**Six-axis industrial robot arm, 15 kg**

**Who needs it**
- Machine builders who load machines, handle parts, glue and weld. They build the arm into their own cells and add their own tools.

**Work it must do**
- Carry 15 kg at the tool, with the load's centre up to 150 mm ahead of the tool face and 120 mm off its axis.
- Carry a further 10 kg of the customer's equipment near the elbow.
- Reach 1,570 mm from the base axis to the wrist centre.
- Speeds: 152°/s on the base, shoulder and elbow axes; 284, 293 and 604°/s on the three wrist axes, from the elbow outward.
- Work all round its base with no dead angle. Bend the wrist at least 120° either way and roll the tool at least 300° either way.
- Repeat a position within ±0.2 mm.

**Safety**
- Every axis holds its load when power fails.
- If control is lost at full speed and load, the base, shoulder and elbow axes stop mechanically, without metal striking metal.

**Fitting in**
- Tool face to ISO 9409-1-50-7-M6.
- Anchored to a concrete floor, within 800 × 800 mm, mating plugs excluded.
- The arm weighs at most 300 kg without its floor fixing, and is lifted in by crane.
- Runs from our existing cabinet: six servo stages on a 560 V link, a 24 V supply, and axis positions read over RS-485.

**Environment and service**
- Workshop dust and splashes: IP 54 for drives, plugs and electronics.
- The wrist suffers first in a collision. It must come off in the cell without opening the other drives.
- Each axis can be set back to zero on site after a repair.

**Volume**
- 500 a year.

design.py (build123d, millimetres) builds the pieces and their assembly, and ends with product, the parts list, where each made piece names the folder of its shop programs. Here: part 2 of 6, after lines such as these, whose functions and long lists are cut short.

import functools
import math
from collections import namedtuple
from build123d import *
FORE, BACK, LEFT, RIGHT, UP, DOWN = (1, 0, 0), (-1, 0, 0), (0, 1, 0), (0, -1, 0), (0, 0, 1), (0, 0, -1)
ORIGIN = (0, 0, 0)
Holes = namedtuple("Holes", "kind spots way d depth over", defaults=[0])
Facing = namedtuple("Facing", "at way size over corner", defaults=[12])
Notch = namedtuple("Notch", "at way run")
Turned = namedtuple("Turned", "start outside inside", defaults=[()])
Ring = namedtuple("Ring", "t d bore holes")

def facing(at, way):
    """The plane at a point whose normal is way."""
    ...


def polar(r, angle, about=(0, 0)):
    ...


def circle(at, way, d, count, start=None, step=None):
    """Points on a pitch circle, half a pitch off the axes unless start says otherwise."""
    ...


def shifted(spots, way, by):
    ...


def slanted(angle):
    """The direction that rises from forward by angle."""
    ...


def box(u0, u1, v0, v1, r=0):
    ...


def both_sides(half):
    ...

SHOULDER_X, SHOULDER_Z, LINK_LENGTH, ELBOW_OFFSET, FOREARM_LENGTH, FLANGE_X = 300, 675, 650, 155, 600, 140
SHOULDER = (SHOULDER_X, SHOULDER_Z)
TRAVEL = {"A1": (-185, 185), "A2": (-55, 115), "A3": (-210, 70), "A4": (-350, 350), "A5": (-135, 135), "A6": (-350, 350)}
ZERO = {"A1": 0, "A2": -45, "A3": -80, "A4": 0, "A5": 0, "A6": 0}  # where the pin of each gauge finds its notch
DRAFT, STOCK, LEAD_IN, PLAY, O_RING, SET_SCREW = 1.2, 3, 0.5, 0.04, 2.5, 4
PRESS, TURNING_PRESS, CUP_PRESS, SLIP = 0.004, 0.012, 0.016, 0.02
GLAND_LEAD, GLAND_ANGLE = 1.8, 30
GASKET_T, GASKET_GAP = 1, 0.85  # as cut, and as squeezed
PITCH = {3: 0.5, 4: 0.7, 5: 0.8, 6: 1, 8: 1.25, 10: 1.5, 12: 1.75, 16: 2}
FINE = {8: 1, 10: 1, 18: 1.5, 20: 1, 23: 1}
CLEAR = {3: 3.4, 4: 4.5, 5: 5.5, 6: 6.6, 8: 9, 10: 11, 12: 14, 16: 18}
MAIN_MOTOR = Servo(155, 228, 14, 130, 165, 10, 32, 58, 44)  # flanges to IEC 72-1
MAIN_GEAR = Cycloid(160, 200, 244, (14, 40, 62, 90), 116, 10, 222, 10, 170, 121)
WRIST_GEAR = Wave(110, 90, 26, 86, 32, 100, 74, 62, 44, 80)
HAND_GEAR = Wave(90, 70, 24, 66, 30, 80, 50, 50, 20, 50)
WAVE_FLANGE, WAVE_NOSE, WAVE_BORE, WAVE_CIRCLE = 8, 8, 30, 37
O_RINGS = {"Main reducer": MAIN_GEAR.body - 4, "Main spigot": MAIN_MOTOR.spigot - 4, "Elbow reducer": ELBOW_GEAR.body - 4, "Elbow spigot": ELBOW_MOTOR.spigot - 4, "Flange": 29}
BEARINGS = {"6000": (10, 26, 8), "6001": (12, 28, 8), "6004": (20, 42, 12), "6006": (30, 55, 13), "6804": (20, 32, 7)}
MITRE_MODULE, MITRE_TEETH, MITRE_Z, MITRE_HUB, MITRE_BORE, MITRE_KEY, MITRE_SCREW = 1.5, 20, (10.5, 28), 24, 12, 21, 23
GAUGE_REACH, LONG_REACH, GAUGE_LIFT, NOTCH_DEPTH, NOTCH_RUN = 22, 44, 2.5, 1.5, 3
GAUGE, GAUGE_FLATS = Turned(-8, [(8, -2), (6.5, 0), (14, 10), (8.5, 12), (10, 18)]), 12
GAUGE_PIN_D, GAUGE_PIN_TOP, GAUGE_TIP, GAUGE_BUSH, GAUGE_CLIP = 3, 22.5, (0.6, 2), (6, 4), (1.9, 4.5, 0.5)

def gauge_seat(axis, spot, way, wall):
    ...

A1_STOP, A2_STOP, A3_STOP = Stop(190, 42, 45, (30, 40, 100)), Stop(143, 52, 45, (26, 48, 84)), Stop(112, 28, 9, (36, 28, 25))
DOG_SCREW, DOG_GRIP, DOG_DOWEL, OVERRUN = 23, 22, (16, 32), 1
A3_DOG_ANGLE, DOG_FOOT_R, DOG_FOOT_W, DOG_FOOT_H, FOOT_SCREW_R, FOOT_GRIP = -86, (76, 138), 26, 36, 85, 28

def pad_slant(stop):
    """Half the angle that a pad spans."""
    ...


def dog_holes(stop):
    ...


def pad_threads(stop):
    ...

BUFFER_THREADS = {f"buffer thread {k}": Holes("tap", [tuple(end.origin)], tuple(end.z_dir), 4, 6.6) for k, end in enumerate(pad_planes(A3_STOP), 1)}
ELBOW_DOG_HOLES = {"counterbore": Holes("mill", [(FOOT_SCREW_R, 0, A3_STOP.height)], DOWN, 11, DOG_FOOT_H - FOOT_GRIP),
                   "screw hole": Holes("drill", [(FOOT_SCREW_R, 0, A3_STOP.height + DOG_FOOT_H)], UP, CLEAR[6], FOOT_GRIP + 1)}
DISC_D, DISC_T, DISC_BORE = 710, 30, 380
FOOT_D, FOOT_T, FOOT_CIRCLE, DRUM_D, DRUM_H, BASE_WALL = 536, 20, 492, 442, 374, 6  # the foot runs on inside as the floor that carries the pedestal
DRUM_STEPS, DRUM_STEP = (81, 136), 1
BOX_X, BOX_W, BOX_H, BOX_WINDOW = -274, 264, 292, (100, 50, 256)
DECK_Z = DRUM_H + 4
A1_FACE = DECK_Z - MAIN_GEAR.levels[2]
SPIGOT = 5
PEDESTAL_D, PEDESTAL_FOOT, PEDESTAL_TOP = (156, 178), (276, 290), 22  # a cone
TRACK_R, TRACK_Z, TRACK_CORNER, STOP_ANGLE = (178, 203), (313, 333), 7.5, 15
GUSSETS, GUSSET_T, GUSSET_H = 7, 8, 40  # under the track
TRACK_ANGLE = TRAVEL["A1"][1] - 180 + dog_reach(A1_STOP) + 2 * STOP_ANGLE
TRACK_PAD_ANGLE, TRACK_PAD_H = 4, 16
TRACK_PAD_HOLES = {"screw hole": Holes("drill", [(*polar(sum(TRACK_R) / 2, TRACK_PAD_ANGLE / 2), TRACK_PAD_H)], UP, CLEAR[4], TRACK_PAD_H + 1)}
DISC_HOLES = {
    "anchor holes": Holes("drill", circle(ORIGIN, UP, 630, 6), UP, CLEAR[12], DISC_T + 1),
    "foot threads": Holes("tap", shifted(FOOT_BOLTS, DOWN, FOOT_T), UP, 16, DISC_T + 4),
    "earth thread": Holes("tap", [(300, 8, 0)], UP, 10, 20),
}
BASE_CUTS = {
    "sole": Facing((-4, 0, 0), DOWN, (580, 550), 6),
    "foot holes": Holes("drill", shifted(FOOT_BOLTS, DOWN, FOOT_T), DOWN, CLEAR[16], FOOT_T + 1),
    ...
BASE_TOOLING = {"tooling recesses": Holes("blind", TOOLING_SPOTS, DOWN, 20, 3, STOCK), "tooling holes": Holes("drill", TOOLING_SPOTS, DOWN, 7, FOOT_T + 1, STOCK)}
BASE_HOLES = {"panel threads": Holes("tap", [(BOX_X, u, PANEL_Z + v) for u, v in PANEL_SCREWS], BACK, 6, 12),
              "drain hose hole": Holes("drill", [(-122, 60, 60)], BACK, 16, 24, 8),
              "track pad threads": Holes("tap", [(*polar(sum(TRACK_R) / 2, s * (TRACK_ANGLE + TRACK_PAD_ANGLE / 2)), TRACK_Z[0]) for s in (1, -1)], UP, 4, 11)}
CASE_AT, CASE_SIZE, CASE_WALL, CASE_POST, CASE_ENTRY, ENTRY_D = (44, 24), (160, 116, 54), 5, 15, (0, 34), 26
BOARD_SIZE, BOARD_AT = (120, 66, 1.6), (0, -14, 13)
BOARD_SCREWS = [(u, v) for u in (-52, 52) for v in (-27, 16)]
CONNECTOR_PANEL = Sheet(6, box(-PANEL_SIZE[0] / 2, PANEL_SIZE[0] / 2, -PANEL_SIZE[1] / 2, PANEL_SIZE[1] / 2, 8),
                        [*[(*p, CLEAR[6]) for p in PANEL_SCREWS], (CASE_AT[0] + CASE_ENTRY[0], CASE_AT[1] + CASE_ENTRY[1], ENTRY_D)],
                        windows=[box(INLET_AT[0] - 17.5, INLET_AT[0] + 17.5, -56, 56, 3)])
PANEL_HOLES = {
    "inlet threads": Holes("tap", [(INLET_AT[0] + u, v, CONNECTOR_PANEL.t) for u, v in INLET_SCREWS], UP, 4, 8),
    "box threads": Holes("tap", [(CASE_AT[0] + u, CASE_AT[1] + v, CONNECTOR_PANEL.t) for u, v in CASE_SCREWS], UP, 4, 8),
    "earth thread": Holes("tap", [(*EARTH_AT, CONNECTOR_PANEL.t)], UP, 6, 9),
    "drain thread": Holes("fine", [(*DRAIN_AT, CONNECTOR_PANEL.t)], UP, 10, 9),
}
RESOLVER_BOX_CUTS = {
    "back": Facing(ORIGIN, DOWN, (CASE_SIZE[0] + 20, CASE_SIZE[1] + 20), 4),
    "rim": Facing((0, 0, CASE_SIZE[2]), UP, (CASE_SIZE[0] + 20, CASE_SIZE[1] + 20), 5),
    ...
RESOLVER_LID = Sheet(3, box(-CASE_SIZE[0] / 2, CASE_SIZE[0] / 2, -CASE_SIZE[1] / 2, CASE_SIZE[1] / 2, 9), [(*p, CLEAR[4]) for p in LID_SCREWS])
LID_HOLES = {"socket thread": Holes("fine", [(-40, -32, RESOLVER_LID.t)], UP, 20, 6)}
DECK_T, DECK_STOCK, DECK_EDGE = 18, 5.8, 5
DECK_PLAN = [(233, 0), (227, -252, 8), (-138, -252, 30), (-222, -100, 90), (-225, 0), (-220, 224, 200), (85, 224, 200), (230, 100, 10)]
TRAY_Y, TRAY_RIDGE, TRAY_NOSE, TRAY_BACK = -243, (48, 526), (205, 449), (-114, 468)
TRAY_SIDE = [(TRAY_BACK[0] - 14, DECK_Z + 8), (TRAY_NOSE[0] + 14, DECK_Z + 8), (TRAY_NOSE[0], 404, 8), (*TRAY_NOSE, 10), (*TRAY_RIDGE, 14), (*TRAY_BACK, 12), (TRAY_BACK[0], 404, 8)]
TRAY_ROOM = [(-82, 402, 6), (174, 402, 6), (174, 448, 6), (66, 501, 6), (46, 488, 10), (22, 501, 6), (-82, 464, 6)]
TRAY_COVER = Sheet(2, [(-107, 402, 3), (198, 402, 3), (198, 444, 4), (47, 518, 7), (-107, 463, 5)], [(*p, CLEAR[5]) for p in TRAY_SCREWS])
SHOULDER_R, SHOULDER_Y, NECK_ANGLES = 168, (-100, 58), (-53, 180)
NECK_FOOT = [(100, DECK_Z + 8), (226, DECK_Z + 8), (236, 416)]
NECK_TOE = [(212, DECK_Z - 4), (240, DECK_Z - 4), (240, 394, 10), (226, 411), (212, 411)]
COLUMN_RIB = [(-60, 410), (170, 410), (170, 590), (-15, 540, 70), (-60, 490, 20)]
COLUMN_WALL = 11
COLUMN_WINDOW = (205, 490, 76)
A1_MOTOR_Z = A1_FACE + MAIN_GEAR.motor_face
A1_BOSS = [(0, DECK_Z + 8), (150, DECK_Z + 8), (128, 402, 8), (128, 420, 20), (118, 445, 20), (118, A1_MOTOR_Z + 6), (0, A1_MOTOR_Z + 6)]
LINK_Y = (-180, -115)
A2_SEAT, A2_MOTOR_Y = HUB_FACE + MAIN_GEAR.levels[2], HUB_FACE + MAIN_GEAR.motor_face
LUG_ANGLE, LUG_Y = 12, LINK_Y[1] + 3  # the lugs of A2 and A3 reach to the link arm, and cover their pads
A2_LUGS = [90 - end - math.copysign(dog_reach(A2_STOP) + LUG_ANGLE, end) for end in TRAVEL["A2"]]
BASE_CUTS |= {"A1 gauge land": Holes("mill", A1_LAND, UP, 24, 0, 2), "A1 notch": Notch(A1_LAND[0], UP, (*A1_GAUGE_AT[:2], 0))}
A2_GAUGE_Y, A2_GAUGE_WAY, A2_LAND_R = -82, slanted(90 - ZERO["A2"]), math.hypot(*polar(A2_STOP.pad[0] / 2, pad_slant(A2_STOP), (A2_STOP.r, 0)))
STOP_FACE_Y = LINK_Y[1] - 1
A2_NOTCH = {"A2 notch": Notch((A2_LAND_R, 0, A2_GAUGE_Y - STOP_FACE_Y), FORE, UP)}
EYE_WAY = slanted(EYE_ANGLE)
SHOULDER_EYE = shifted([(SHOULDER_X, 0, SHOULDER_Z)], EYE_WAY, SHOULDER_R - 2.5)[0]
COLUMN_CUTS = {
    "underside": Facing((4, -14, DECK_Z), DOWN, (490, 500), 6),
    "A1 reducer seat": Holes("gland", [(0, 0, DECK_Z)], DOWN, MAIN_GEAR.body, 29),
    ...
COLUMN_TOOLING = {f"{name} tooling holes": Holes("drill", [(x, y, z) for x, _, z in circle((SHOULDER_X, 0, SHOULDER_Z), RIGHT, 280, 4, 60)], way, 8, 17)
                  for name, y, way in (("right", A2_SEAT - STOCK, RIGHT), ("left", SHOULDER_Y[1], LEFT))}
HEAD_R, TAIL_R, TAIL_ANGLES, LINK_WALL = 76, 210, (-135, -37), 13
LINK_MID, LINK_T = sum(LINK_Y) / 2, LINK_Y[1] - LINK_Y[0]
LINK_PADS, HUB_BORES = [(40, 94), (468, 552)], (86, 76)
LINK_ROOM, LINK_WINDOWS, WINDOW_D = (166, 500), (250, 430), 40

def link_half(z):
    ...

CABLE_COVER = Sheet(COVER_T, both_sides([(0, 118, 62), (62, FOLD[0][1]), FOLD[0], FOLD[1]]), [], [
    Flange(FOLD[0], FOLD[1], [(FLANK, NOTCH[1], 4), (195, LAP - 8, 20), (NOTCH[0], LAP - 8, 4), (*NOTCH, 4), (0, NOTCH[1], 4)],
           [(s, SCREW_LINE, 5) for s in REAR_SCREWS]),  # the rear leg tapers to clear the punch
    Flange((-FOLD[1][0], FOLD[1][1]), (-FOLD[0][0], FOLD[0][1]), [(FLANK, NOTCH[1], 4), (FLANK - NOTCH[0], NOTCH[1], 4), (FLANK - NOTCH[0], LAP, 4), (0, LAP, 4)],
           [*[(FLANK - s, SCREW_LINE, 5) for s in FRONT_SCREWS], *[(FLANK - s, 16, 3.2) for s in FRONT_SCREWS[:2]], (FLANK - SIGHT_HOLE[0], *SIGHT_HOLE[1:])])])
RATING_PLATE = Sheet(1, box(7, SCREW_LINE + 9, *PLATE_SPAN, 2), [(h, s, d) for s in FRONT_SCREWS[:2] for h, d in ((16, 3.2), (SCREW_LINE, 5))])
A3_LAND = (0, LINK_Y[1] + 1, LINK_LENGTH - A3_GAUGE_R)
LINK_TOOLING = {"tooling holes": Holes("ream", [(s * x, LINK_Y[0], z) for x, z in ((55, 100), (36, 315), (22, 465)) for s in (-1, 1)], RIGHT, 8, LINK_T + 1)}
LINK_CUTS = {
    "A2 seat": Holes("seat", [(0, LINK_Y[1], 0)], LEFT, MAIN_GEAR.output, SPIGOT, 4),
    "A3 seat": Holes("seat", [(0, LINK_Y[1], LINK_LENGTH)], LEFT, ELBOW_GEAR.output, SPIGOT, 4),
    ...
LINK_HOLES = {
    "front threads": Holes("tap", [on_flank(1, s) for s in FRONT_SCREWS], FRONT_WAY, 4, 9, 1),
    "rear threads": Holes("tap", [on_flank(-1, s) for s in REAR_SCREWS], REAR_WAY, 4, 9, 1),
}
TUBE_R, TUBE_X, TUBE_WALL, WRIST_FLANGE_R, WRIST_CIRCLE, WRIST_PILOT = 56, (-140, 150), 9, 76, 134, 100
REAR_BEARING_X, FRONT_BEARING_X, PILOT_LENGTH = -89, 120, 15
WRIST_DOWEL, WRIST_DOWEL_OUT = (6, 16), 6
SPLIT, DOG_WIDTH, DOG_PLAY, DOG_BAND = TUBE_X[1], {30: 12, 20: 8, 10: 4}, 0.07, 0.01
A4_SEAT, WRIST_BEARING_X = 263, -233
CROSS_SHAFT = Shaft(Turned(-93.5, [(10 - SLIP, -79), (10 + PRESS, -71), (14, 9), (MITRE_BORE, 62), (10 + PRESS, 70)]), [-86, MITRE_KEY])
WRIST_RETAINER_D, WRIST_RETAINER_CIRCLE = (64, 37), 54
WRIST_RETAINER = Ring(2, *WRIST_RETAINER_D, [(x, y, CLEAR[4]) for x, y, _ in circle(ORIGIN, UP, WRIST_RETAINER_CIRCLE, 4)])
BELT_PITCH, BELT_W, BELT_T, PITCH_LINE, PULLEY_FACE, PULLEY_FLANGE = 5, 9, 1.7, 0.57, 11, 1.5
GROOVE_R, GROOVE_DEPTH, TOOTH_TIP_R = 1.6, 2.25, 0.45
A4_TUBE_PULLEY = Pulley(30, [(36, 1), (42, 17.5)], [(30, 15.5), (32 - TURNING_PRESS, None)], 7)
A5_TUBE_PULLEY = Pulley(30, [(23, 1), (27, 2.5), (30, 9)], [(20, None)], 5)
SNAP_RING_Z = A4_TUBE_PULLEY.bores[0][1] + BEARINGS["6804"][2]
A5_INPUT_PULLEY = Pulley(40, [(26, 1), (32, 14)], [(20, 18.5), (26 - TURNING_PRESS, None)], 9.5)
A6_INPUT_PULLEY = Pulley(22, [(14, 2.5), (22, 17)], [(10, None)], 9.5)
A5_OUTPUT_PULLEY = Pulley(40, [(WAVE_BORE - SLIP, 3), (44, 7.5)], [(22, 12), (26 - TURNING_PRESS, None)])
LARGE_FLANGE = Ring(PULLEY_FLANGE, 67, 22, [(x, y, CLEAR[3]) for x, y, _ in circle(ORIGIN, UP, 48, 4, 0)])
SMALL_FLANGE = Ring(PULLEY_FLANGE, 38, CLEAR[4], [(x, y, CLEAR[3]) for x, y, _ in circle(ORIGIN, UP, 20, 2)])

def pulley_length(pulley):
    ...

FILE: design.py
def flange_threads(pulley, flange):
    return {"flange threads": Holes("tap", [(x, y, pulley_length(pulley)) for x, y, _ in flange.holes], UP, 3, 6)}


A5_INPUT_HOLES, A6_INPUT_HOLES = flange_threads(A5_INPUT_PULLEY, LARGE_FLANGE), flange_threads(A6_INPUT_PULLEY, SMALL_FLANGE)
OUTPUT_PULLEY_HOLES = {
    "counterbores": Holes("mill", circle((0, 0, 13), UP, WAVE_CIRCLE, 4), UP, 6.5, 0, 7),
    "screw holes": Holes("drill", circle((0, 0, 13), UP, WAVE_CIRCLE, 4), UP, CLEAR[3], 10.5),
    **flange_threads(A5_OUTPUT_PULLEY, LARGE_FLANGE),
}
MOTOR_PULLEY_Z = 5
# Each wrist belt turns the corner round two flanged, toothed idlers: its plane at the input pulley (x) and at the output pulley (y).
A5_BELT, A6_BELT = (-200, -73.5), (-170.5, -88.5)
IDLER_D, IDLER_RIM, IDLER_W, IDLER_HUB, IDLER_PIN, IDLER_PIN_LENGTH = 27.5, 32, 12, (14, 13), 6, 50


def tip_d(pulley):
    return round(pulley.teeth * BELT_PITCH / math.pi - 2 * PITCH_LINE, 2)


def strand_z(pulley):
    return (tip_d(pulley) + BELT_T) / 2


# A key reaches the set screw of the A5 tube through a tooth gap of the A4 tube pulley.
KEY_HOLE = {"key hole": Holes("drill", [(tip_d(A4_TUBE_PULLEY) / 2 - GROOVE_DEPTH, 0, SNAP_RING_Z + A5_TUBE_PULLEY.set_screw)], FORE, 2.5, 6, 1)}
A5_IDLER_AT, A6_IDLER_AT = ((x + (IDLER_D + BELT_T) / 2, y + (IDLER_D + BELT_T) / 2) for x, y in (A5_BELT, A6_BELT))
A5_IDLER_Z, A6_IDLER_Z = (round(strand_z(pulley) - IDLER_HUB[1] / 2, 1) for pulley in (A5_INPUT_PULLEY, A6_INPUT_PULLEY))
# The A5 idlers sit against the shoulders of one eccentric sleeve: swung on its pin it takes up 2.8 of belt either way, and two set screws lock it.
# That pin is a bolt: it is screwed through the lower wall of the wrist body until its head seats, and a nut locks it there with 6 N m, against the belt's 0.25.
A5_IDLER_BORE, ECCENTRIC_D, ECCENTRIC_END, THROW = 10, 16, 40, polar(1, -45)
IDLER_SLEEVE = Turned(-ECCENTRIC_END, [(A5_IDLER_BORE + PRESS, -A5_IDLER_Z), (ECCENTRIC_D, A5_IDLER_Z), (A5_IDLER_BORE + PRESS, ECCENTRIC_END)])
IDLER_SLEEVE_HOLES = {
    **{f"{name} half of the pin hole": Holes("drill", [(*THROW, way[2] * ECCENTRIC_END)], way, IDLER_PIN + 0.1, ECCENTRIC_END + 1) for name, way in (("upper", UP), ("lower", DOWN))},
    "set screw threads": Holes("tap", [(THROW[0], -ECCENTRIC_D / 2, z) for z in (-7, 7)], RIGHT, 4, 6),
}
A5_PIN_AT = (A5_IDLER_AT[0] + THROW[0], A5_IDLER_AT[1] + THROW[1])
# The A6 idlers sit against the flanks of a carrier between the strands, which slides 2.5 either way in a groove of the cheek.
CARRIER_Y, CARRIER_T, CARRIER_X, CARRIER_SLOTS, CARRIER_TRAVEL = -68, 12, (-8, 68), (40, 59), 2.5
CARRIER_HOLES = {"pin hole": Holes("ream", [(0, A6_IDLER_Z, CARRIER_Y - A6_IDLER_AT[1])], LEFT, IDLER_PIN - SLIP, 2 * A6_IDLER_Z + 1)}

# ---------------------------------------------------------------- wrist
A4_HOUSING = Turned(SPLIT - PILOT_LENGTH, [(WRIST_PILOT - SLIP, SPLIT), (2 * WRIST_FLANGE_R, 164), (116, 228), (136, 300)], [(84, A4_SEAT - 4), (WRIST_GEAR.pilot, A4_SEAT), (112, 292), (120, 300)])
A4_SEAL = (100, 120, 8)
A4_GAUGE_AT = polar(64, -14.5)
A4_HOUSING_HOLES = {
    "flange holes": Holes("drill", circle((0, 0, SPLIT), DOWN, WRIST_CIRCLE, 16), DOWN, CLEAR[6], 15),
    "dowel slot": Facing((0, WRIST_CIRCLE / 2, SPLIT + WRIST_DOWEL_OUT + 1), DOWN, (WRIST_DOWEL[0] + PLAY, WRIST_DOWEL[0] + 3), WRIST_DOWEL_OUT + 1 + LEAD_IN, 2.8),
    "gear threads": Holes("tap", circle((0, 0, A4_SEAT), UP, WRIST_GEAR.case_circle, 8), UP, 4, 10),
    "A4 notch": Notch((*A4_GAUGE_AT, A4_HOUSING.outside[-1][1]), UP, (*A4_GAUGE_AT, 0)),
}
A4_FACE = A4_SEAT + WRIST_GEAR.face
WRIST_X, WRIST_FLANGE_T, WRIST_ROOT_D, ROOT_PILOT, ROOT_CIRCLE = -289, 11, 140, 96, 124
A4_RING = Turned(A4_FACE - 5, [(100, 301), (WRIST_ROOT_D, FOREARM_LENGTH + WRIST_X), (ROOT_PILOT - SLIP, 314)], [(WRIST_GEAR.output, A4_FACE), (50, 314)])
A4_RING_HOLES = {
    "counterbores": Holes("mill", circle((0, 0, A4_FACE + 8), UP, WRIST_GEAR.output_circle, 8), UP, 8, 0, 11),
    "screw holes": Holes("drill", circle((0, 0, A4_FACE + 8), UP, WRIST_GEAR.output_circle, 8), UP, CLEAR[4], 9),
    "wrist threads": Holes("tap", circle((0, 0, FOREARM_LENGTH + WRIST_X), UP, ROOT_CIRCLE, 9, -116, 29), UP, 5, 12),
    "A4 pin way": Holes("drill", [(*A4_GAUGE_AT, FOREARM_LENGTH + WRIST_X)], UP, GAUGE_PIN_D + 2, 11),
}
CHEEK_Y, CHEEK_R, CHEEK_X, CHEEK_RIM, CHEEK_FLOOR = (-86, -54), 58, -226, 13, -64
NOSE_PLAN, NOSE_H = [(-340, -44, 30), (-258, -47, 20), (-215, -85, 30), (-114, -85, 30), (-120, 45, 46), (-215, 49, 200), (-340, 45, 30)], 48
NOSE_ROOM = [(-217, -104, 16), (-122, -104, 16), (-132, 36, 38), (-217, 40, 16)]
NOSE_GUSSET, BUFFER_BACKING = (-120, CHEEK_FLOOR, 14), (-136, -36, 19)  # the inner corners of what fills the front of that room
WRIST_COVER_H, SIGHT_PLUG = 14, (-72, 26)
CARRIER_PAD = box(-123, -58, -17, 17, 4)
COVER_SCREWS = [(x, s * 51.5) for x in (-208, -160, -100, -36) for s in (-1, 1)] + [polar(51.5, a) for a in (-45, 45)]
A5_BUFFER, BUFFER_PLATE, BOLT_LAND = (24, 16), (32, 2.5), 57
# Just past each end of A5 a pad on the hand meets a buffer squarely, behind the seat of the A6 seal. Each buffer stands on a flat of the nose.
HAND_PAD, HAND_PAD_Z, HAND_PAD_SLOPE, STRIKE_X, BUFFER_GAP = box(72, 129, -18, 18, 12), (44, 56), 20, 104, 2
BUFFER_FLAT, BUFFER_FLAT_AT, BUFFER_FLAT_DEPTH = (80, 72), (118, 12), 14


def on_buffer_flat(sign, x, y=0):
    """The spot of the nose that faces (x, y) of the hand's pad at the end of A5, and the way out of that flat."""
    end = TRAVEL["A5"][1]
    way = slanted(sign * (end - 90))
    return shifted(shifted([(0, y, 0)], slanted(sign * end), x), way, -HAND_PAD_Z[1] - BUFFER_GAP - A5_BUFFER[1])[0], way


NOSE_SIDES = {"upper": 1, "lower": -1}
A5_BUFFERS = {name: on_buffer_flat(s, STRIKE_X) for name, s in NOSE_SIDES.items()}
WRIST_CUTS = {
    "root face": Facing((WRIST_X, 0, 0), BACK, (160, 160), 6),
    "root pilot": Holes("seat", [(WRIST_X, 0, 0)], BACK, ROOT_PILOT, 4),
    "root holes": Holes("drill", circle((WRIST_X, 0, 0), BACK, ROOT_CIRCLE, 9, -116, 29), BACK, CLEAR[5], WRIST_FLANGE_T + 4),
    "A4 gauge thread": Holes("fine", [(WRIST_X, *A4_GAUGE_AT)], BACK, GAUGE.outside[0][0], WRIST_FLANGE_T + 2),
    "bearing face": Holes("mill", [(WRIST_BEARING_X, 0, 0)], BACK, WRIST_RETAINER.d + 1, 0, 4),
    "bearing seat": Holes("seat", [(WRIST_BEARING_X, 0, 0)], BACK, BEARINGS["6004"][1] - PRESS, BEARINGS["6004"][2]),
    "retainer threads": Holes("tap", circle((WRIST_BEARING_X, 0, 0), BACK, WRIST_RETAINER_CIRCLE, 4), BACK, 4, 9),
    "cover face": Facing((-84, CHEEK_Y[0], 0), RIGHT, (310, 140), 5),
    "cover threads": Holes("tap", [(x, CHEEK_Y[0], z) for x, z in COVER_SCREWS], RIGHT, 4, 9),
    "carrier groove": Facing((-92, CARRIER_Y, 0), RIGHT, (92, 2 * A6_IDLER_Z + 0.1), 4, 10),
    "carrier threads": Holes("tap", [(A6_IDLER_AT[0] + x, CARRIER_Y, 0) for x in CARRIER_SLOTS], RIGHT, 5, 8.5),
    **gauge_seat("A5", (SIGHT_PLUG[0], CARRIER_Y, 0), RIGHT, 15),
    "A5 gear face": Facing((5, CHEEK_Y[1], 0), LEFT, (140, 150), 5),
    "A5 gear seat": Holes("seat", [(0, CHEEK_Y[1], 0)], LEFT, WRIST_GEAR.pilot, 4),
    "pulley hole": Holes("mill", [(0, CHEEK_Y[1] - 4, 0)], LEFT, 50, 7),
    "A5 gear threads": Holes("tap", circle((0, CHEEK_Y[1], 0), LEFT, WRIST_GEAR.case_circle, 8), LEFT, 4, 14),
    **{f"{name} bolt land": Holes("mill", [(*A5_PIN_AT, way[2] * BOLT_LAND)], way, 16, 0, 4) for name, way in (("upper", UP), ("lower", DOWN))},
    "bolt hole": Holes("ream", [(*A5_PIN_AT, BOLT_LAND)], UP, IDLER_PIN + SLIP, 18),
    "bolt thread": Holes("tap", [(*A5_PIN_AT, -BOLT_LAND)], DOWN, IDLER_PIN, 18),
    **{f"{name} buffer face": Facing(*on_buffer_flat(s, *BUFFER_FLAT_AT), BUFFER_FLAT, BUFFER_FLAT_DEPTH, 0) for name, s in NOSE_SIDES.items()},
    **{f"{name} buffer thread": Holes("tap", [at], way, 5, 7.5) for name, (at, way) in A5_BUFFERS.items()},
}
SCREW_LAND = (113, 6)
WRIST_COVER_CUTS = {
    "joint face": Facing((-84, 0, 0), DOWN, (310, 140), 4),
    "screw holes": Holes("drill", [(*p, 0) for p in COVER_SCREWS], DOWN, CLEAR[4], 9),
    "room for the pulley": Holes("mill", [ORIGIN], DOWN, SMALL_FLANGE.d + 8, 12),
    "counterbores": Holes("mill", [(*p, 8) for p in COVER_SCREWS], UP, 15, 0, 7),
    "plug hole": Holes("mill", [(SIGHT_PLUG[0], 0, WRIST_COVER_H + 2)], UP, SIGHT_PLUG[1] - 4, 8),
    "plug face": Holes("mill", [(SIGHT_PLUG[0], 0, WRIST_COVER_H + 0.5)], UP, SIGHT_PLUG[1] + 12, 0, 2),
}

SWIVEL_Y, SWIVEL_R, SWIVEL_X, SWIVEL_ROOM = (-25, 68), 52, 92, 86
HAND_R, HAND_X = 51, (58, 128)
A5_FACE, A6_SEAT, PINION_BEARING_X, HAND_SEAL = CHEEK_Y[1] + WRIST_GEAR.face, 84, 58, (80, 95, 8, 110)
SWIVEL_SCREWS = [polar(47.5, 135), polar(47.5, 225), (28, 42), (28, -42), (80, 37), (80, -37)]
SWIVEL_PLUG, A6_GAUGE_X, A5_LAND = (38, 44, -50), 121, (SIGHT_PLUG[0], CARRIER_Y + GAUGE_REACH, 0)
A5_FINGER = [(-80, A5_LAND[1] - STOCK), (-64, A5_LAND[1] - STOCK), (-64, -26, 3), (-45, -26), (-45, -14), (-80, -14, 10)]
# Each mitre gear leans on its bearing through a shim and a spacer; the shim is chosen to set the gear within 0.05, for 0.1 of backlash.
# The teeth's thrust ends in a retainer behind the pinion's bearing, and through a third shim in the cover, whose spigot bottoms in the housing
SHIM_T, GEAR_SHIM, BEARING_SHIM = 0.5, (MITRE_BORE, 18), (19, BEARINGS["6000"][1])
CROSS_SPACER, PINION_SPACER = (Turned(MITRE_Z[1] + SHIM_T, [(15, end)], [(MITRE_BORE + 0.2, end)]) for end in (CROSS_SHAFT.blank.outside[3][1], PINION_BEARING_X - BEARINGS["6001"][2]))
PINION_RETAINER_CIRCLE = 38
PINION_RETAINER = Ring(2, 47, 23, [(x, y, CLEAR[4]) for x, y, _ in circle(ORIGIN, UP, PINION_RETAINER_CIRCLE, 4)])
SWIVEL_CUTS = {
    "cover face": Facing((12, SWIVEL_Y[1], 0), LEFT, (162, 140), 5),
    "gear room": Holes("seat", [(0, SWIVEL_Y[1], 0)], LEFT, SWIVEL_ROOM, 7),
    "gear room floor": Holes("mill", [(0, A5_FACE + 8, 0)], LEFT, SWIVEL_ROOM - 3, 0, SWIVEL_Y[1] - A5_FACE - 14),
    "cover threads": Holes("tap", [(x, SWIVEL_Y[1], z) for x, z in SWIVEL_SCREWS], LEFT, 4, 10),
    "A5 face": Holes("mill", [(0, SWIVEL_Y[0], 0)], RIGHT, WRIST_GEAR.case + 3, 0, 8),
    "A5 seat": Holes("seat", [(0, SWIVEL_Y[0], 0)], RIGHT, WRIST_GEAR.output, A5_FACE - SWIVEL_Y[0]),
    "shaft hole": Holes("mill", [(0, A5_FACE, 0)], RIGHT, 48, 9),
    "A5 holes": Holes("drill", circle((0, A5_FACE, 0), RIGHT, WRIST_GEAR.output_circle, 8), RIGHT, CLEAR[4], 9),
    "front face": Facing((HAND_X[1], 0, 0), FORE, (124, 124), 6),
    "A6 gear room": Holes("mill", [(A6_SEAT, 0, 0)], FORE, HAND_GEAR.case + 1, 0, HAND_X[1] - A6_SEAT),
    "seal seat": Holes("seat", [(HAND_X[1], 0, 0)], FORE, HAND_SEAL[1], HAND_X[1] - HAND_SEAL[3]),
    "A6 gear seat": Holes("seat", [(A6_SEAT, 0, 0)], FORE, HAND_GEAR.pilot, 4),
    "A6 gear threads": Holes("tap", circle((A6_SEAT, 0, 0), FORE, HAND_GEAR.case_circle, 8), FORE, 4, 10),
    "retainer face": Holes("drill", [(PINION_BEARING_X, 0, 0)], FORE, PINION_RETAINER.d + 1, 0, STOCK + 1),
    "retainer threads": Holes("tap", circle((PINION_BEARING_X, 0, 0), FORE, PINION_RETAINER_CIRCLE, 4), FORE, 4, 9.5),
    "pinion hole": Holes("drill", [(PINION_BEARING_X, 0, 0)], FORE, 22, 20),
    "bearing seat": Holes("seat", [(PINION_BEARING_X, 0, 0)], FORE, BEARINGS["6001"][1] - PRESS, BEARINGS["6001"][2]),
    "oil face": Holes("mill", [SWIVEL_PLUG], DOWN, 22, 0, 5),
    "oil hole": Holes("fine", [SWIVEL_PLUG], DOWN, 10, 10),
    "oil way": Holes("drill", [SWIVEL_PLUG], DOWN, 7, 48),
    "pad hole": Holes("blind", [(85, 0, -HAND_PAD_Z[1])], DOWN, 6, 3, 1),
    "A5 gauge land": Facing(A5_LAND, RIGHT, (26, 26), STOCK + 1, 10),
    "A5 notch": Notch(A5_LAND, RIGHT, FORE),
    "A6 gauge face": Holes("mill", [(A6_GAUGE_X, HAND_SEAL[0] / 2 + LONG_REACH, 0)], LEFT, 22, 0, 3),
    **gauge_seat("A6", (A6_GAUGE_X, HAND_SEAL[0] / 2 + LONG_REACH, 0), LEFT, LONG_REACH),
}
SWIVEL_COVER_T, COVER_SPIGOT = 8, (SWIVEL_ROOM - SLIP, SWIVEL_CUTS["gear room"].depth + GASKET_GAP)
SWIVEL_COVER_CUTS = {
    "bearing seat": Holes("seat", [(0, 0, -COVER_SPIGOT[1])], DOWN, BEARINGS["6000"][1] - PRESS, 1 + BEARINGS["6000"][2] + SHIM_T),
    "screw holes": Holes("drill", [(*p, 0) for p in SWIVEL_SCREWS], DOWN, CLEAR[4], SWIVEL_COVER_T + 1),
}
# The tool flange follows ISO 9409-1-50-7-M6.
A6_FACE = A6_SEAT + HAND_GEAR.face
TOOL_FLANGE = Turned(A6_FACE - 5, [(HAND_SEAL[0], 124), (63, FLANGE_X)])
TOOL_FLANGE_BORES = {
    "gear seat": Holes("seat", [(0, 0, TOOL_FLANGE.start)], DOWN, HAND_GEAR.output, A6_FACE - TOOL_FLANGE.start),
    "O-ring recess": Holes("mill", [(0, 0, A6_FACE)], DOWN, O_RINGS["Flange"] + 2 * O_RING, 2),
    "centring recess": Holes("seat", [(0, 0, FLANGE_X)], UP, 31.5, 7),
}
TOOL_FLANGE_HOLES = {
    "counterbores": Holes("mill", circle((0, 0, A6_FACE + 17), UP, HAND_GEAR.output_circle, 8), UP, 7.5, 0, FLANGE_X - A6_FACE - 17),
    "screw holes": Holes("drill", circle((0, 0, A6_FACE + 17), UP, HAND_GEAR.output_circle, 8), UP, CLEAR[4], 18),
    "tool threads": Holes("tap", circle((0, 0, FLANGE_X), UP, 50, 7, 135, 45), UP, 6, 10),
    "pin hole": Holes("ream", circle((0, 0, FLANGE_X), UP, 50, 1, 90), UP, 6, 7),
    "A6 notch": Notch((HAND_SEAL[0] / 2, 0, A6_GAUGE_X + 1), FORE, UP),
}


# ================================================================ features that the pieces share
def side(y):
    """The sketch plane (x, z) at y; its normal points to the right."""
    return Plane.XZ.offset(-y)


def outline(corners):
    """A polygon; a third number rounds that corner."""
    with BuildSketch() as shape:
        Polygon(*[c[:2] for c in corners], align=None)
        for corner in corners:
            if len(corner) == 3:
                fillet(shape.vertices().sort_by_distance((*corner[:2], 0))[0], corner[2])
    return shape.sketch


def disc(d, at=(0, 0)):
    with BuildSketch() as shape:
        with Locations(at):
            Circle(d / 2)
    return shape.sketch


def sector(r0, r1, start, arc, corner=0, about=(0, 0)):
    with BuildSketch() as shape:
        with BuildLine():
            inner, outer = CenterArc(about, r0, start, arc), CenterArc(about, r1, start, arc)
            Line(inner @ 0, outer @ 0)
            Line(inner @ 1, outer @ 1)
        make_face()
        if corner:
            fillet([shape.vertices().sort_by_distance(end)[0] for end in (inner @ 0, inner @ 1, outer @ 0, outer @ 1)], corner)
    return shape.sketch


def hexagon(across_flats):
    with BuildSketch() as shape:
        RegularPolygon(across_flats / 2, 6, major_radius=False)
    return shape.sketch


def drafted(sketch, plane, above, below=0, edge=0, draft=DRAFT):
    """The sketch drawn out to both sides of a parting plane, with draft and rounded edges."""
    with BuildPart() as slab:
        for height, way in ((above, 1), (below, -1)):
            if height:
                half = extrude(sketch, height, taper=draft, mode=Mode.PRIVATE).solid()
                half = half.fillet(edge, half.edges().group_by(Axis.Z)[-1]) if edge else half
                add(half if way > 0 else half.mirror(Plane.XY))
    return slab.part.moved(plane.location)


def prism(sketch, plane, length, edge=0):
    with BuildPart() as bar:
        extrude(sketch, length)
        if edge:
            ends = bar.edges().group_by(Axis.Z)
            fillet(ends[0] + ends[-1], edge)
    return bar.part.moved(plane.location)


def placed(at, way):
    return (Plane(at, z_dir=way) if way[0] and way[1] else facing(at, way)).location


def spun(corners, at=ORIGIN, way=UP, seam=0):
    """A profile of (radius, height) revolved about way."""
    with BuildPart() as body:
        with BuildSketch(Plane.XZ.rotated((0, 0, seam))):
            add(outline(corners))
        revolve(axis=Axis.Z)
    return body.part.moved(placed(at, way))


def sleeve(d, bore, z0, z1, at=ORIGIN, way=UP):
    return spun(box(bore / 2, d / 2, z0, z1), at, way)


def pilot_boss(d, height):
    return spun([(0, -height), (d / 2 - LEAD_IN, -height), (d / 2, LEAD_IN - height), (d / 2, 0), (0, 0)])


def blend(part, feature, radius):
    """Adds a feature to a casting, with a fillet along the seam."""
    add(feature)
    fillet(part.edges(Select.NEW), radius)


def pilot_hole(holes):
    """Diameter and full depth of the hole that is drilled before a tap or reamer."""
    if holes.kind == "ream":
        return round(holes.d - (0.2 if holes.d <= 13 else 0.5), 1), holes.depth + 1
    pitch = (FINE if holes.kind == "fine" else PITCH)[holes.d]
    return round(holes.d - pitch + 0.01, 1), holes.depth + 2 * pitch


def lead_in(holes):
    """Width and depth of the chamfer at the mouth of a fit."""
    return (GLAND_LEAD * math.tan(math.radians(GLAND_ANGLE)), GLAND_LEAD) if holes.kind == "gland" else (LEAD_IN, LEAD_IN)


def notch_cutter():
    width = 2 * (NOTCH_DEPTH + LEAD_IN)
    return drafted(slot(NOTCH_RUN + width, width), Plane.XY.offset(LEAD_IN), 0, width / 2 - PLAY, draft=45)


def machine(cuts):
    """Takes faces and holes off the piece that is being built."""
    for cut in cuts.values():
        if isinstance(cut, Facing):
            w, h = cut.size
            add(prism(outline(box(-w / 2, w / 2, -h / 2, h / 2, cut.corner)), facing(cut.at, cut.way), cut.over), mode=Mode.SUBTRACT)
            continue
        if isinstance(cut, Notch):
            add(notch_cutter().moved(Plane(cut.at, x_dir=cut.run, z_dir=cut.way).location), mode=Mode.SUBTRACT)
            continue
        r, (wider, deeper) = cut.d / 2, lead_in(cut)
        mouth = [(r + wider, cut.over + 0.1), (r + wider, 0), (r, -deeper)] if cut.kind in ("seat", "gland") else [(r, cut.over + 0.1)]
        floor = [(0, -cut.depth - 0.3 * cut.d * (cut.kind == "blind"))]
        if cut.kind in ("tap", "fine", "ream"):
            d, depth = pilot_hole(cut)
            floor = [(d / 2, -cut.depth), (d / 2, -depth), (0, -depth - 0.18 * d)]
        tool = spun([(0, cut.over + 0.1), *mouth, (r, -cut.depth), *floor])
        with Locations(*[placed(p, cut.way) for p in cut.spots]):
            add(tool, mode=Mode.SUBTRACT)


def stepped(start, steps, sign):
    """The (radius, z) corners of a row of steps with their lead-in chamfers; sign is 1 outside and -1 in a bore."""
    corners, z0 = [], start
    for k, (d, z1) in enumerate(steps):
        drops = [sign * (d - steps[j][0]) / 2 if 0 <= j < len(steps) else 1 for j in (k - 1, k + 1)]
        before, after = (0 if drop <= 0 else 0.3 if 0.5 <= drop < 1.5 or z1 - z0 < 2 else LEAD_IN for drop in drops)
        corners += [(d / 2 - sign * before, z0)] * (drops[0] > before > 0) + [(d / 2, z0 + before), (d / 2, z1 - after)] + [(d / 2 - sign * after, z1)] * (drops[1] > after > 0)
        z0 = z1
    return corners


def turned(blank):
    bore = stepped(blank.start, blank.inside, -1) or [(0, blank.start), (0, blank.outside[-1][1])]
    return spun(stepped(blank.start, blank.outside, 1) + bore[::-1], seam=160)


def pierced(corners, holes, windows=()):
    with BuildSketch() as shape:
        add(outline(corners))
        for u, v, d in holes:
            add(disc(d, (u, v)), mode=Mode.SUBTRACT)
        for window in windows:
            add(outline(window), mode=Mode.SUBTRACT)
    return shape.sketch


def ring_plan(ring):
    with BuildSketch() as shape:
        Circle(ring.d / 2)
        for u, v, d in [(0, 0, ring.bore), *ring.holes]:
            add(disc(d, (u, v)), mode=Mode.SUBTRACT)
    return shape.sketch


def flat_ring(ring):
    with BuildPart() as piece:
        extrude(ring_plan(ring), ring.t)
    return piece.part


def slot(length, width, at=(0, 0), turn=0):
    with BuildSketch() as shape:
        with Locations(at):
            SlotOverall(length, width, rotation=turn)
    return shape.sketch


def folded(sheet):
    """A sheet with its flanges bent up square, on an inner radius of one thickness."""
    t = sheet.t
    with BuildPart() as piece:
        extrude(pierced(sheet.corners, sheet.holes, sheet.windows), t)
        for flange in sheet.flanges:
            run = Vector(flange.b) - Vector(flange.a)
            along, out = run.normalized(), run.normalized().cross(Vector(UP))
            add(prism(sector(t, 2 * t, -90, 90, about=(0, 2 * t)), Plane(flange.b, x_dir=out, z_dir=-along), run.length))
            leaf = pierced([(0, 2 * t), (run.length, 2 * t), *flange.corners], flange.holes)
            add(prism(leaf, Plane(Vector(flange.a) + out * t, x_dir=along, z_dir=out), t))
    return piece.part


# ================================================================ base
def make_floor_disc():
    with BuildPart() as piece:
        add(sleeve(DISC_D, DISC_BORE, -DISC_T, 0))
        machine(DISC_HOLES)
    return piece.part


def drum_r(z):
    return DRUM_D / 2 - (z + STOCK) * math.tan(math.radians(1)) + DRUM_STEP * sum(z <= step for step in DRUM_STEPS)


@functools.cache
def base_skin():
    floor = Plane.XY.offset(-STOCK)
    with BuildPart() as skin:
        add(drafted(disc(DRUM_D), floor, DRUM_H + STOCK, draft=1))
        blend(skin, drafted(disc(FOOT_D), floor, FOOT_T + STOCK, edge=4), 5)
        blend(skin, drafted(outline(box(BOX_X - 5.8, -150, -BOX_W / 2, BOX_W / 2, 16)), floor, BOX_H + STOCK, edge=9, draft=1), 4)
        for z in DRUM_STEPS:
            add(spun([(0, 0), (drum_r(z) + z * math.tan(math.radians(1)), 0), (drum_r(z), z), (drum_r(z) - 3, z + 4), (0, z + 4)], seam=180))
    return skin.part


@functools.cache
def base_rooms():
    """The ring that holds the slack of the harness, and the inside of the pedestal"""
    low, middle, high = ((drum_r(z) - BASE_WALL, z) for z in (FOOT_T, DRUM_STEPS[-1] + 1, DRUM_H + 1))
    ceiling, ledge = A1_FACE - PEDESTAL_TOP - STOCK, TRACK_Z[0] - 9
    inner, outer, inner_foot, outer_foot = (d / 2 for d in PEDESTAL_D + PEDESTAL_FOOT)
    half, z0, z1 = BOX_WINDOW
    with BuildPart() as ring:
        add(spun([(outer_foot, FOOT_T, 8), (*low, 8), middle, high, (0, DRUM_H + 1), (0, A1_FACE + STOCK), (inner - 4, A1_FACE + STOCK), (inner - 2, A1_FACE + SPIGOT),
                  (outer, A1_FACE + SPIGOT, 2), (outer, A1_FACE - 44, 40)], seam=90))
        add(prism(outline(box(-half, half, z0, z1, 14)), Plane.YZ.offset(BOX_X - 10), 30))
        add(prism(outline(box(12 - BOX_W / 2, BOX_W / 2 - 12, FOOT_T, BOX_H - 9, 14)), Plane.YZ.offset(BOX_X + 15), 100, edge=6))
        add(prism(sector(TRACK_R[0] - 5, DRUM_D / 2 + 10, -TRACK_ANGLE - 10, 2 * TRACK_ANGLE + 20, 6), Plane.XY.offset(ledge), TRACK_Z[1] - ledge), mode=Mode.SUBTRACT)
        gusset = prism(outline([(TRACK_R[0] - 4, ledge + 1), (DRUM_D / 2, ledge + 1), (DRUM_D / 2, ledge - GUSSET_H)]), side(GUSSET_T / 2), GUSSET_T)
        with PolarLocations(0, GUSSETS, -TRACK_ANGLE - TRACK_PAD_ANGLE / 2, 2 * TRACK_ANGLE + TRACK_PAD_ANGLE, endpoint=True):
            add(gusset, mode=Mode.SUBTRACT)
    return [ring.part, spun([(0, -STOCK - 1), (inner_foot, -STOCK - 1), (inner, A1_FACE - 48, 40), (inner, ceiling, 6), (0, ceiling)])]


def stop_track():
    return sector(*TRACK_R, -TRACK_ANGLE - TRACK_PAD_ANGLE, 2 * (TRACK_ANGLE + TRACK_PAD_ANGLE), TRACK_CORNER)


def make_base():
    with BuildPart() as piece:
        add(base_skin())
        add(base_rooms(), mode=Mode.SUBTRACT)
        add(prism(stop_track(), Plane.XY.offset(TRACK_Z[0]), 20), mode=Mode.SUBTRACT)
        machine(BASE_TOOLING | BASE_CUTS | BASE_HOLES)
    return piece.part


STOP_H, STOP_FOOT_H = DECK_Z - 1 - TRACK_Z[0], TRACK_Z[1] + 2 - TRACK_Z[0]


def stop_face(stop, half, beyond=0):
    """The inner and outer corner of an end that is square to its pad."""
    return [polar(u, half + pad_slant(stop), polar(stop.r, half)) for u in (-stop.pad[0] / 2, stop.pad[0] / 2 + beyond)]


def stop_plan(stop, half):
    """A piece of the ring that a dog sweeps."""
    inner, outer = map(Vector, stop_face(stop, half))
    with BuildSketch() as shape:
        with BuildLine():
            arcs = [ThreePointArc((end.X, -end.Y), (end.length, 0), end) for end in (inner, outer)]
            for end in (0, 1):
                Line(*[arc @ end for arc in arcs])
        make_face()
        fillet(shape.vertices(), 1)
    return shape.sketch


def stop_foot():
    return sector(TRACK_R[0] + 0.2, TRACK_R[1] - 0.2, -STOP_ANGLE, 2 * STOP_ANGLE, 1)


def sliding_stop_plan():
    return stop_plan(A1_STOP, STOP_ANGLE + OVERRUN / 2)


def make_sliding_stop():
    """The column's dog pushes it to either end of its track, so that A1 turns more than once round"""
    with BuildPart() as piece:
        extrude(stop_foot(), STOP_FOOT_H)
        add(prism(sliding_stop_plan(), Plane.XY.offset(STOP_FOOT_H), STOP_H - STOP_FOOT_H))
    return piece.part


def track_pad_plan():
    """Square to the sliding stop, and rounded where it lies in the end of the track."""
    with BuildSketch() as shape:
        add(sector(TRACK_R[0] + 0.2, TRACK_R[1] - 0.2, 0, TRACK_PAD_ANGLE))
        fillet(shape.vertices().sort_by(Axis.Y)[-2:], TRACK_CORNER + 0.5)
    return shape.sketch


def make_track_pad():
    """Turned over, it fits the other end"""
    with BuildPart() as piece:
        extrude(track_pad_plan(), TRACK_PAD_H)
        machine(TRACK_PAD_HOLES)
    return piece.part


def make_connector_panel():
    with BuildPart() as piece:
        add(folded(CONNECTOR_PANEL))
        machine(PANEL_HOLES)
    return piece.part


def resolver_box_skin():
    w, h, depth = CASE_SIZE
    return drafted(outline(box(-w / 2, w / 2, -h / 2, h / 2, 9)), Plane.XY.offset(depth + 2), 0, depth + 4)

def resolver_box_room():
    w, h, depth = CASE_SIZE
    with BuildPart() as room:
        for u, v in ((w / 2 - CASE_WALL, h / 2 - CASE_POST), (w / 2 - CASE_POST, h / 2 - CASE_WALL)):
            add(drafted(outline(box(-u, u, -v, v, 5)), Plane.XY.offset(depth + 2), 0, depth + 2 - CASE_WALL, edge=3))
        for x, y, z in RESOLVER_BOX_CUTS["board pads"].spots:
            add(spun([(0, 2), (4.8, 2), (4.2, z + 2), (0, z + 2)], (x, y, 0)), mode=Mode.SUBTRACT)
    return room.part


def make_resolver_box():
    with BuildPart() as piece:
        add(resolver_box_skin())
        add(resolver_box_room(), mode=Mode.SUBTRACT)
        machine(RESOLVER_BOX_CUTS)
    return piece.part


def make_resolver_lid():
    with BuildPart() as piece:
        add(folded(RESOLVER_LID))
        machine(LID_HOLES)
    return piece.part


def make_lid_gasket():
    w, h, _ = CASE_SIZE
    with BuildPart() as piece:
        with BuildSketch():
            add(pierced(RESOLVER_LID.corners, RESOLVER_LID.holes))
            for u, v in ((CASE_WALL, CASE_POST), (CASE_POST, CASE_WALL)):
                RectangleRounded(w - 2 * u, h - 2 * v, 5, mode=Mode.SUBTRACT)
        extrude(amount=GASKET_T)
    return piece.part


def make_resolver_board():
    w, h, t = BOARD_SIZE
    with BuildPart() as piece:
        extrude(pierced(box(-w / 2, w / 2, -h / 2, h / 2), [(*p, 3.2) for p in BOARD_SCREWS]), t)
    return piece.part


# ================================================================ rotating column
def neck_side(inset=0):
    """The shoulder drum and the neck that carries it."""
    front, rear = (polar(SHOULDER_R - inset, a, SHOULDER) for a in NECK_ANGLES)
    heel, toe, knee = NECK_FOOT
    with BuildSketch() as shape:
        with BuildLine():
            ThreePointArc(front, polar(SHOULDER_R - inset, 90, SHOULDER), rear)
            FilletPolyline(rear, (heel[0] + inset, heel[1] + 1.5 * inset), (toe[0] - inset, toe[1] + 1.5 * inset), (knee[0] - inset, knee[1] + inset), front, radius=8)
        make_face()
    return shape.sketch


def shoulder_lugs():
    lug = outline(both_sides([(across, along, 2) for along, across in stop_face(A2_STOP, LUG_ANGLE, 8)]))
    return [Pos(*SHOULDER) * lug.rotate(Axis.Z, angle - 90) for angle in A2_LUGS]


def deck_halves():
    """The deck on both sides of the parting, with its upper edge rounded."""
    with BuildPart() as deck:
        add(prism(outline(DECK_PLAN), Plane.XY.offset(DECK_Z - 20), 60))
        add(drafted(outline(box(-300, 300, DECK_Z - DECK_STOCK, DECK_Z + DECK_T + 4)), side(0), 260, 260, draft=1), mode=Mode.INTERSECT)
    return [half.fillet(DECK_EDGE, [e for e in half.edges() if e.center().Z > DECK_Z + DECK_T - 2 and abs(e.center().Y) > 1]) for half in deck.part.split(Plane.XZ, Keep.BOTH)]


@functools.cache
def column_skin():
    with BuildPart() as skin:
        add(deck_halves())
        add(spun(A1_BOSS, seam=45))
        add(drafted(neck_side(), side(0), -SHOULDER_Y[0], SHOULDER_Y[1], edge=4))
        add(drafted(slot(40, 26, polar(A2_LAND_R + GAUGE_REACH - 17, 90 - ZERO["A2"], SHOULDER), 90 - ZERO["A2"]), side(0), -SHOULDER_Y[0] - 5, edge=2))
        add([drafted(lug, side(SHOULDER_Y[0]), SHOULDER_Y[0] - LUG_Y) for lug in shoulder_lugs()])
        add(drafted(outline(NECK_TOE), side(0), -SHOULDER_Y[0] - 8, SHOULDER_Y[1] + 3, edge=3))
        add(drafted(outline(TRAY_SIDE), side(0), STOCK - TRAY_Y))
        add(drafted(outline(COLUMN_RIB), side(0), -SHOULDER_Y[0] - 5, edge=4))
    return skin.part


@functools.cache
def column_rooms():
    """The oil rooms of A1 and A2, the well of the A1 motor, and the cable way through tray and neck"""
    shoulder, bore = (SHOULDER_X, 0, SHOULDER_Z), MAIN_GEAR.body / 2 - STOCK
    spigot, floor = MAIN_MOTOR.spigot / 2 - STOCK, A2_SEAT - STOCK
    with BuildPart() as waist:
        add(spun([(0, DECK_Z - 10), (bore, DECK_Z - 10), (bore, A1_MOTOR_Z - 28, 5), (spigot, A1_MOTOR_Z - 28, 4), (spigot, A1_MOTOR_Z + 10), (0, A1_MOTOR_Z + 10)]))
        add(prism(outline(box(-135, 104, -84, 125, 12)), Plane.XY.offset(A1_MOTOR_Z + STOCK), 100))
    with BuildPart() as drum:
        add(spun([(0, SHOULDER_Y[0] - 1), (SHOULDER_R - 9, SHOULDER_Y[0] - 1), (SHOULDER_R - 10, floor, 5), (bore, floor), (bore, A2_MOTOR_Y - 28, 3),
                  (spigot, A2_MOTOR_Y - 28, 4), (spigot, SHOULDER_Y[1] + 1), (0, SHOULDER_Y[1] + 1)], shoulder, LEFT))
        add([prism(lug, side(A2_SEAT), A2_SEAT - LUG_Y) for lug in shoulder_lugs()], mode=Mode.SUBTRACT)
    web, far = A2_SEAT + 12, SHOULDER_Y[1] - COLUMN_WALL
    with BuildPart() as cableway:
        add(prism(neck_side(COLUMN_WALL + 1), side(far), far - SHOULDER_Y[0] - COLUMN_WALL, edge=5))
        add(spun([(0, -120), (SHOULDER_R + 2, -120), (SHOULDER_R + 2, web, 6), (124, web, 5), (124, web + 20, 6), (110, web + 28, 6), (110, 70), (0, 70)], shoulder, LEFT), mode=Mode.SUBTRACT)
        add(spun([(0, -34), (13, -34, 5), (20, 0), (0, 0)], SHOULDER_EYE, EYE_WAY), mode=Mode.SUBTRACT)
        add(prism(outline(TRAY_ROOM), side(-96), 152))
        add(prism(outline(box(120, 170, 404, 446, 6)), side(-70), 40))
        add(sleeve(242, 0, DECK_Z, A1_MOTOR_Z + 30), mode=Mode.SUBTRACT)
    return [waist.part, drum.part, cableway.part + sleeve(COLUMN_WINDOW[2], 0, 30, SHOULDER_Y[1] + 1, (COLUMN_WINDOW[0], 0, COLUMN_WINDOW[1]), LEFT)]


def make_column():
    with BuildPart() as piece:
        add(column_skin())
        add(column_rooms(), mode=Mode.SUBTRACT)
        machine(COLUMN_TOOLING | COLUMN_CUTS)
    return piece.part


def make_tray_cover():
    with BuildPart() as piece:
        add(folded(TRAY_COVER))
    return piece.part


def dog_plan(stop):
    return stop_plan(stop, math.degrees(stop.half / stop.r))


def make_stop_dog():
    with BuildPart() as piece:
        extrude(dog_plan(A1_STOP), A1_STOP.height)
        machine(dog_holes(A1_STOP) | pad_threads(A1_STOP))
    return piece.part


def make_shoulder_dog():
    with BuildPart() as piece:
        extrude(dog_plan(A2_STOP), A2_STOP.height)
        machine(dog_holes(A2_STOP) | pad_threads(A2_STOP) | A2_NOTCH)
    return piece.part


def dog_foot(play=0):
    return outline(box(DOG_FOOT_R[0] + play / 2, DOG_FOOT_R[1] - play / 2, (play - DOG_FOOT_W) / 2, (DOG_FOOT_W - play) / 2, 8))


def dog_pocket():
    return Pos(0, LINK_LENGTH) * dog_foot().rotate(Axis.Z, A3_DOG_ANGLE)


def make_elbow_dog():
    with BuildPart() as piece:
        extrude(dog_plan(A3_STOP), A3_STOP.height)
        add(prism(dog_foot(2 * PLAY), Plane.XY.offset(A3_STOP.height), DOG_FOOT_H))
        machine(ELBOW_DOG_HOLES | BUFFER_THREADS)
    return piece.part


# ================================================================ link arm
def link_side():
    rear, front = (polar(TAIL_R, a) for a in TAIL_ANGLES)
    with BuildSketch() as shape:
        with BuildLine():
            ThreePointArc(rear, (0, -TAIL_R), front)
            Polyline(front, (link_half(4), 4), (link_half(LINK_LENGTH), LINK_LENGTH), (-link_half(LINK_LENGTH), LINK_LENGTH), (-link_half(4), 4), rear)
        make_face()
        add(disc(2 * HEAD_R, (0, LINK_LENGTH)))
        fillet([v for v in shape.vertices() if 0 < v.Y < LINK_LENGTH - 30], 30)
        fillet(shape.vertices().sort_by_distance((*rear, 0))[0], 32)
        fillet(shape.vertices().sort_by_distance((*front, 0))[0], 8)
    return shape.sketch


@functools.cache
def link_skin():
    with BuildPart() as skin:
        add(drafted(link_side(), side(LINK_MID), LINK_T / 2, LINK_T / 2, edge=5))
        lower, upper = ([(link_half(z) + 5, z, 5) for z in ends] for ends in LINK_PADS)
        # The rear flank has no upper pad: the cable bar comes near it
        for pad in (both_sides(lower), upper + [(0, z, r) for _, z, r in reversed(upper)]):
            add(drafted(outline(pad), side(LINK_MID), LINK_T / 2 - 6, LINK_T / 2 - 6, edge=3))
        add(spun([(0, -2), (11, -2), (8, 2), (0, 2)], A3_LAND, LEFT))
        # The tail is relieved on the column's side
        add(drafted(sector(100, TAIL_R - 24, TAIL_ANGLES[0] + 6, 86, 20), side(LINK_Y[1]), 36, edge=8, draft=4), mode=Mode.SUBTRACT)
    return skin.part


@functools.cache
def link_rooms():
    """The hollow of the bar, which ends short of both stops, and the two hub bores."""
    plan = outline(both_sides([(link_half(z) - LINK_WALL - 2, z, 14) for z in LINK_ROOM]))
    with BuildPart() as bar:
        add(prism(plan, side(LINK_Y[1] - LINK_WALL), LINK_T - 2 * LINK_WALL, edge=5))
        for z in LINK_WINDOWS:
            add(sleeve(WINDOW_D - 4, 0, LINK_MID, LINK_Y[1] + 1, (0, 0, z), LEFT))
    return [bar.part, *[sleeve(d - 2 * STOCK, 0, LINK_Y[0] - 1, LINK_Y[1] + 1, (0, 0, z), LEFT) for d, z in zip(HUB_BORES, (0, LINK_LENGTH))]]


def make_link_arm():
    with BuildPart() as piece:
        add(link_skin())
        add(link_rooms(), mode=Mode.SUBTRACT)
        add(prism(dog_pocket(), side(STOP_FACE_Y - DOG_FOOT_H), -DOG_FOOT_H - 2), mode=Mode.SUBTRACT)
        machine(LINK_TOOLING | LINK_CUTS)
        machine(LINK_HOLES)
    return piece.part


def make_cable_cover():
    with BuildPart() as piece:
        add(folded(CABLE_COVER))
    return piece.part


def make_rating_plate():
    with BuildPart() as piece:
        add(folded(RATING_PLATE))
    return piece.part
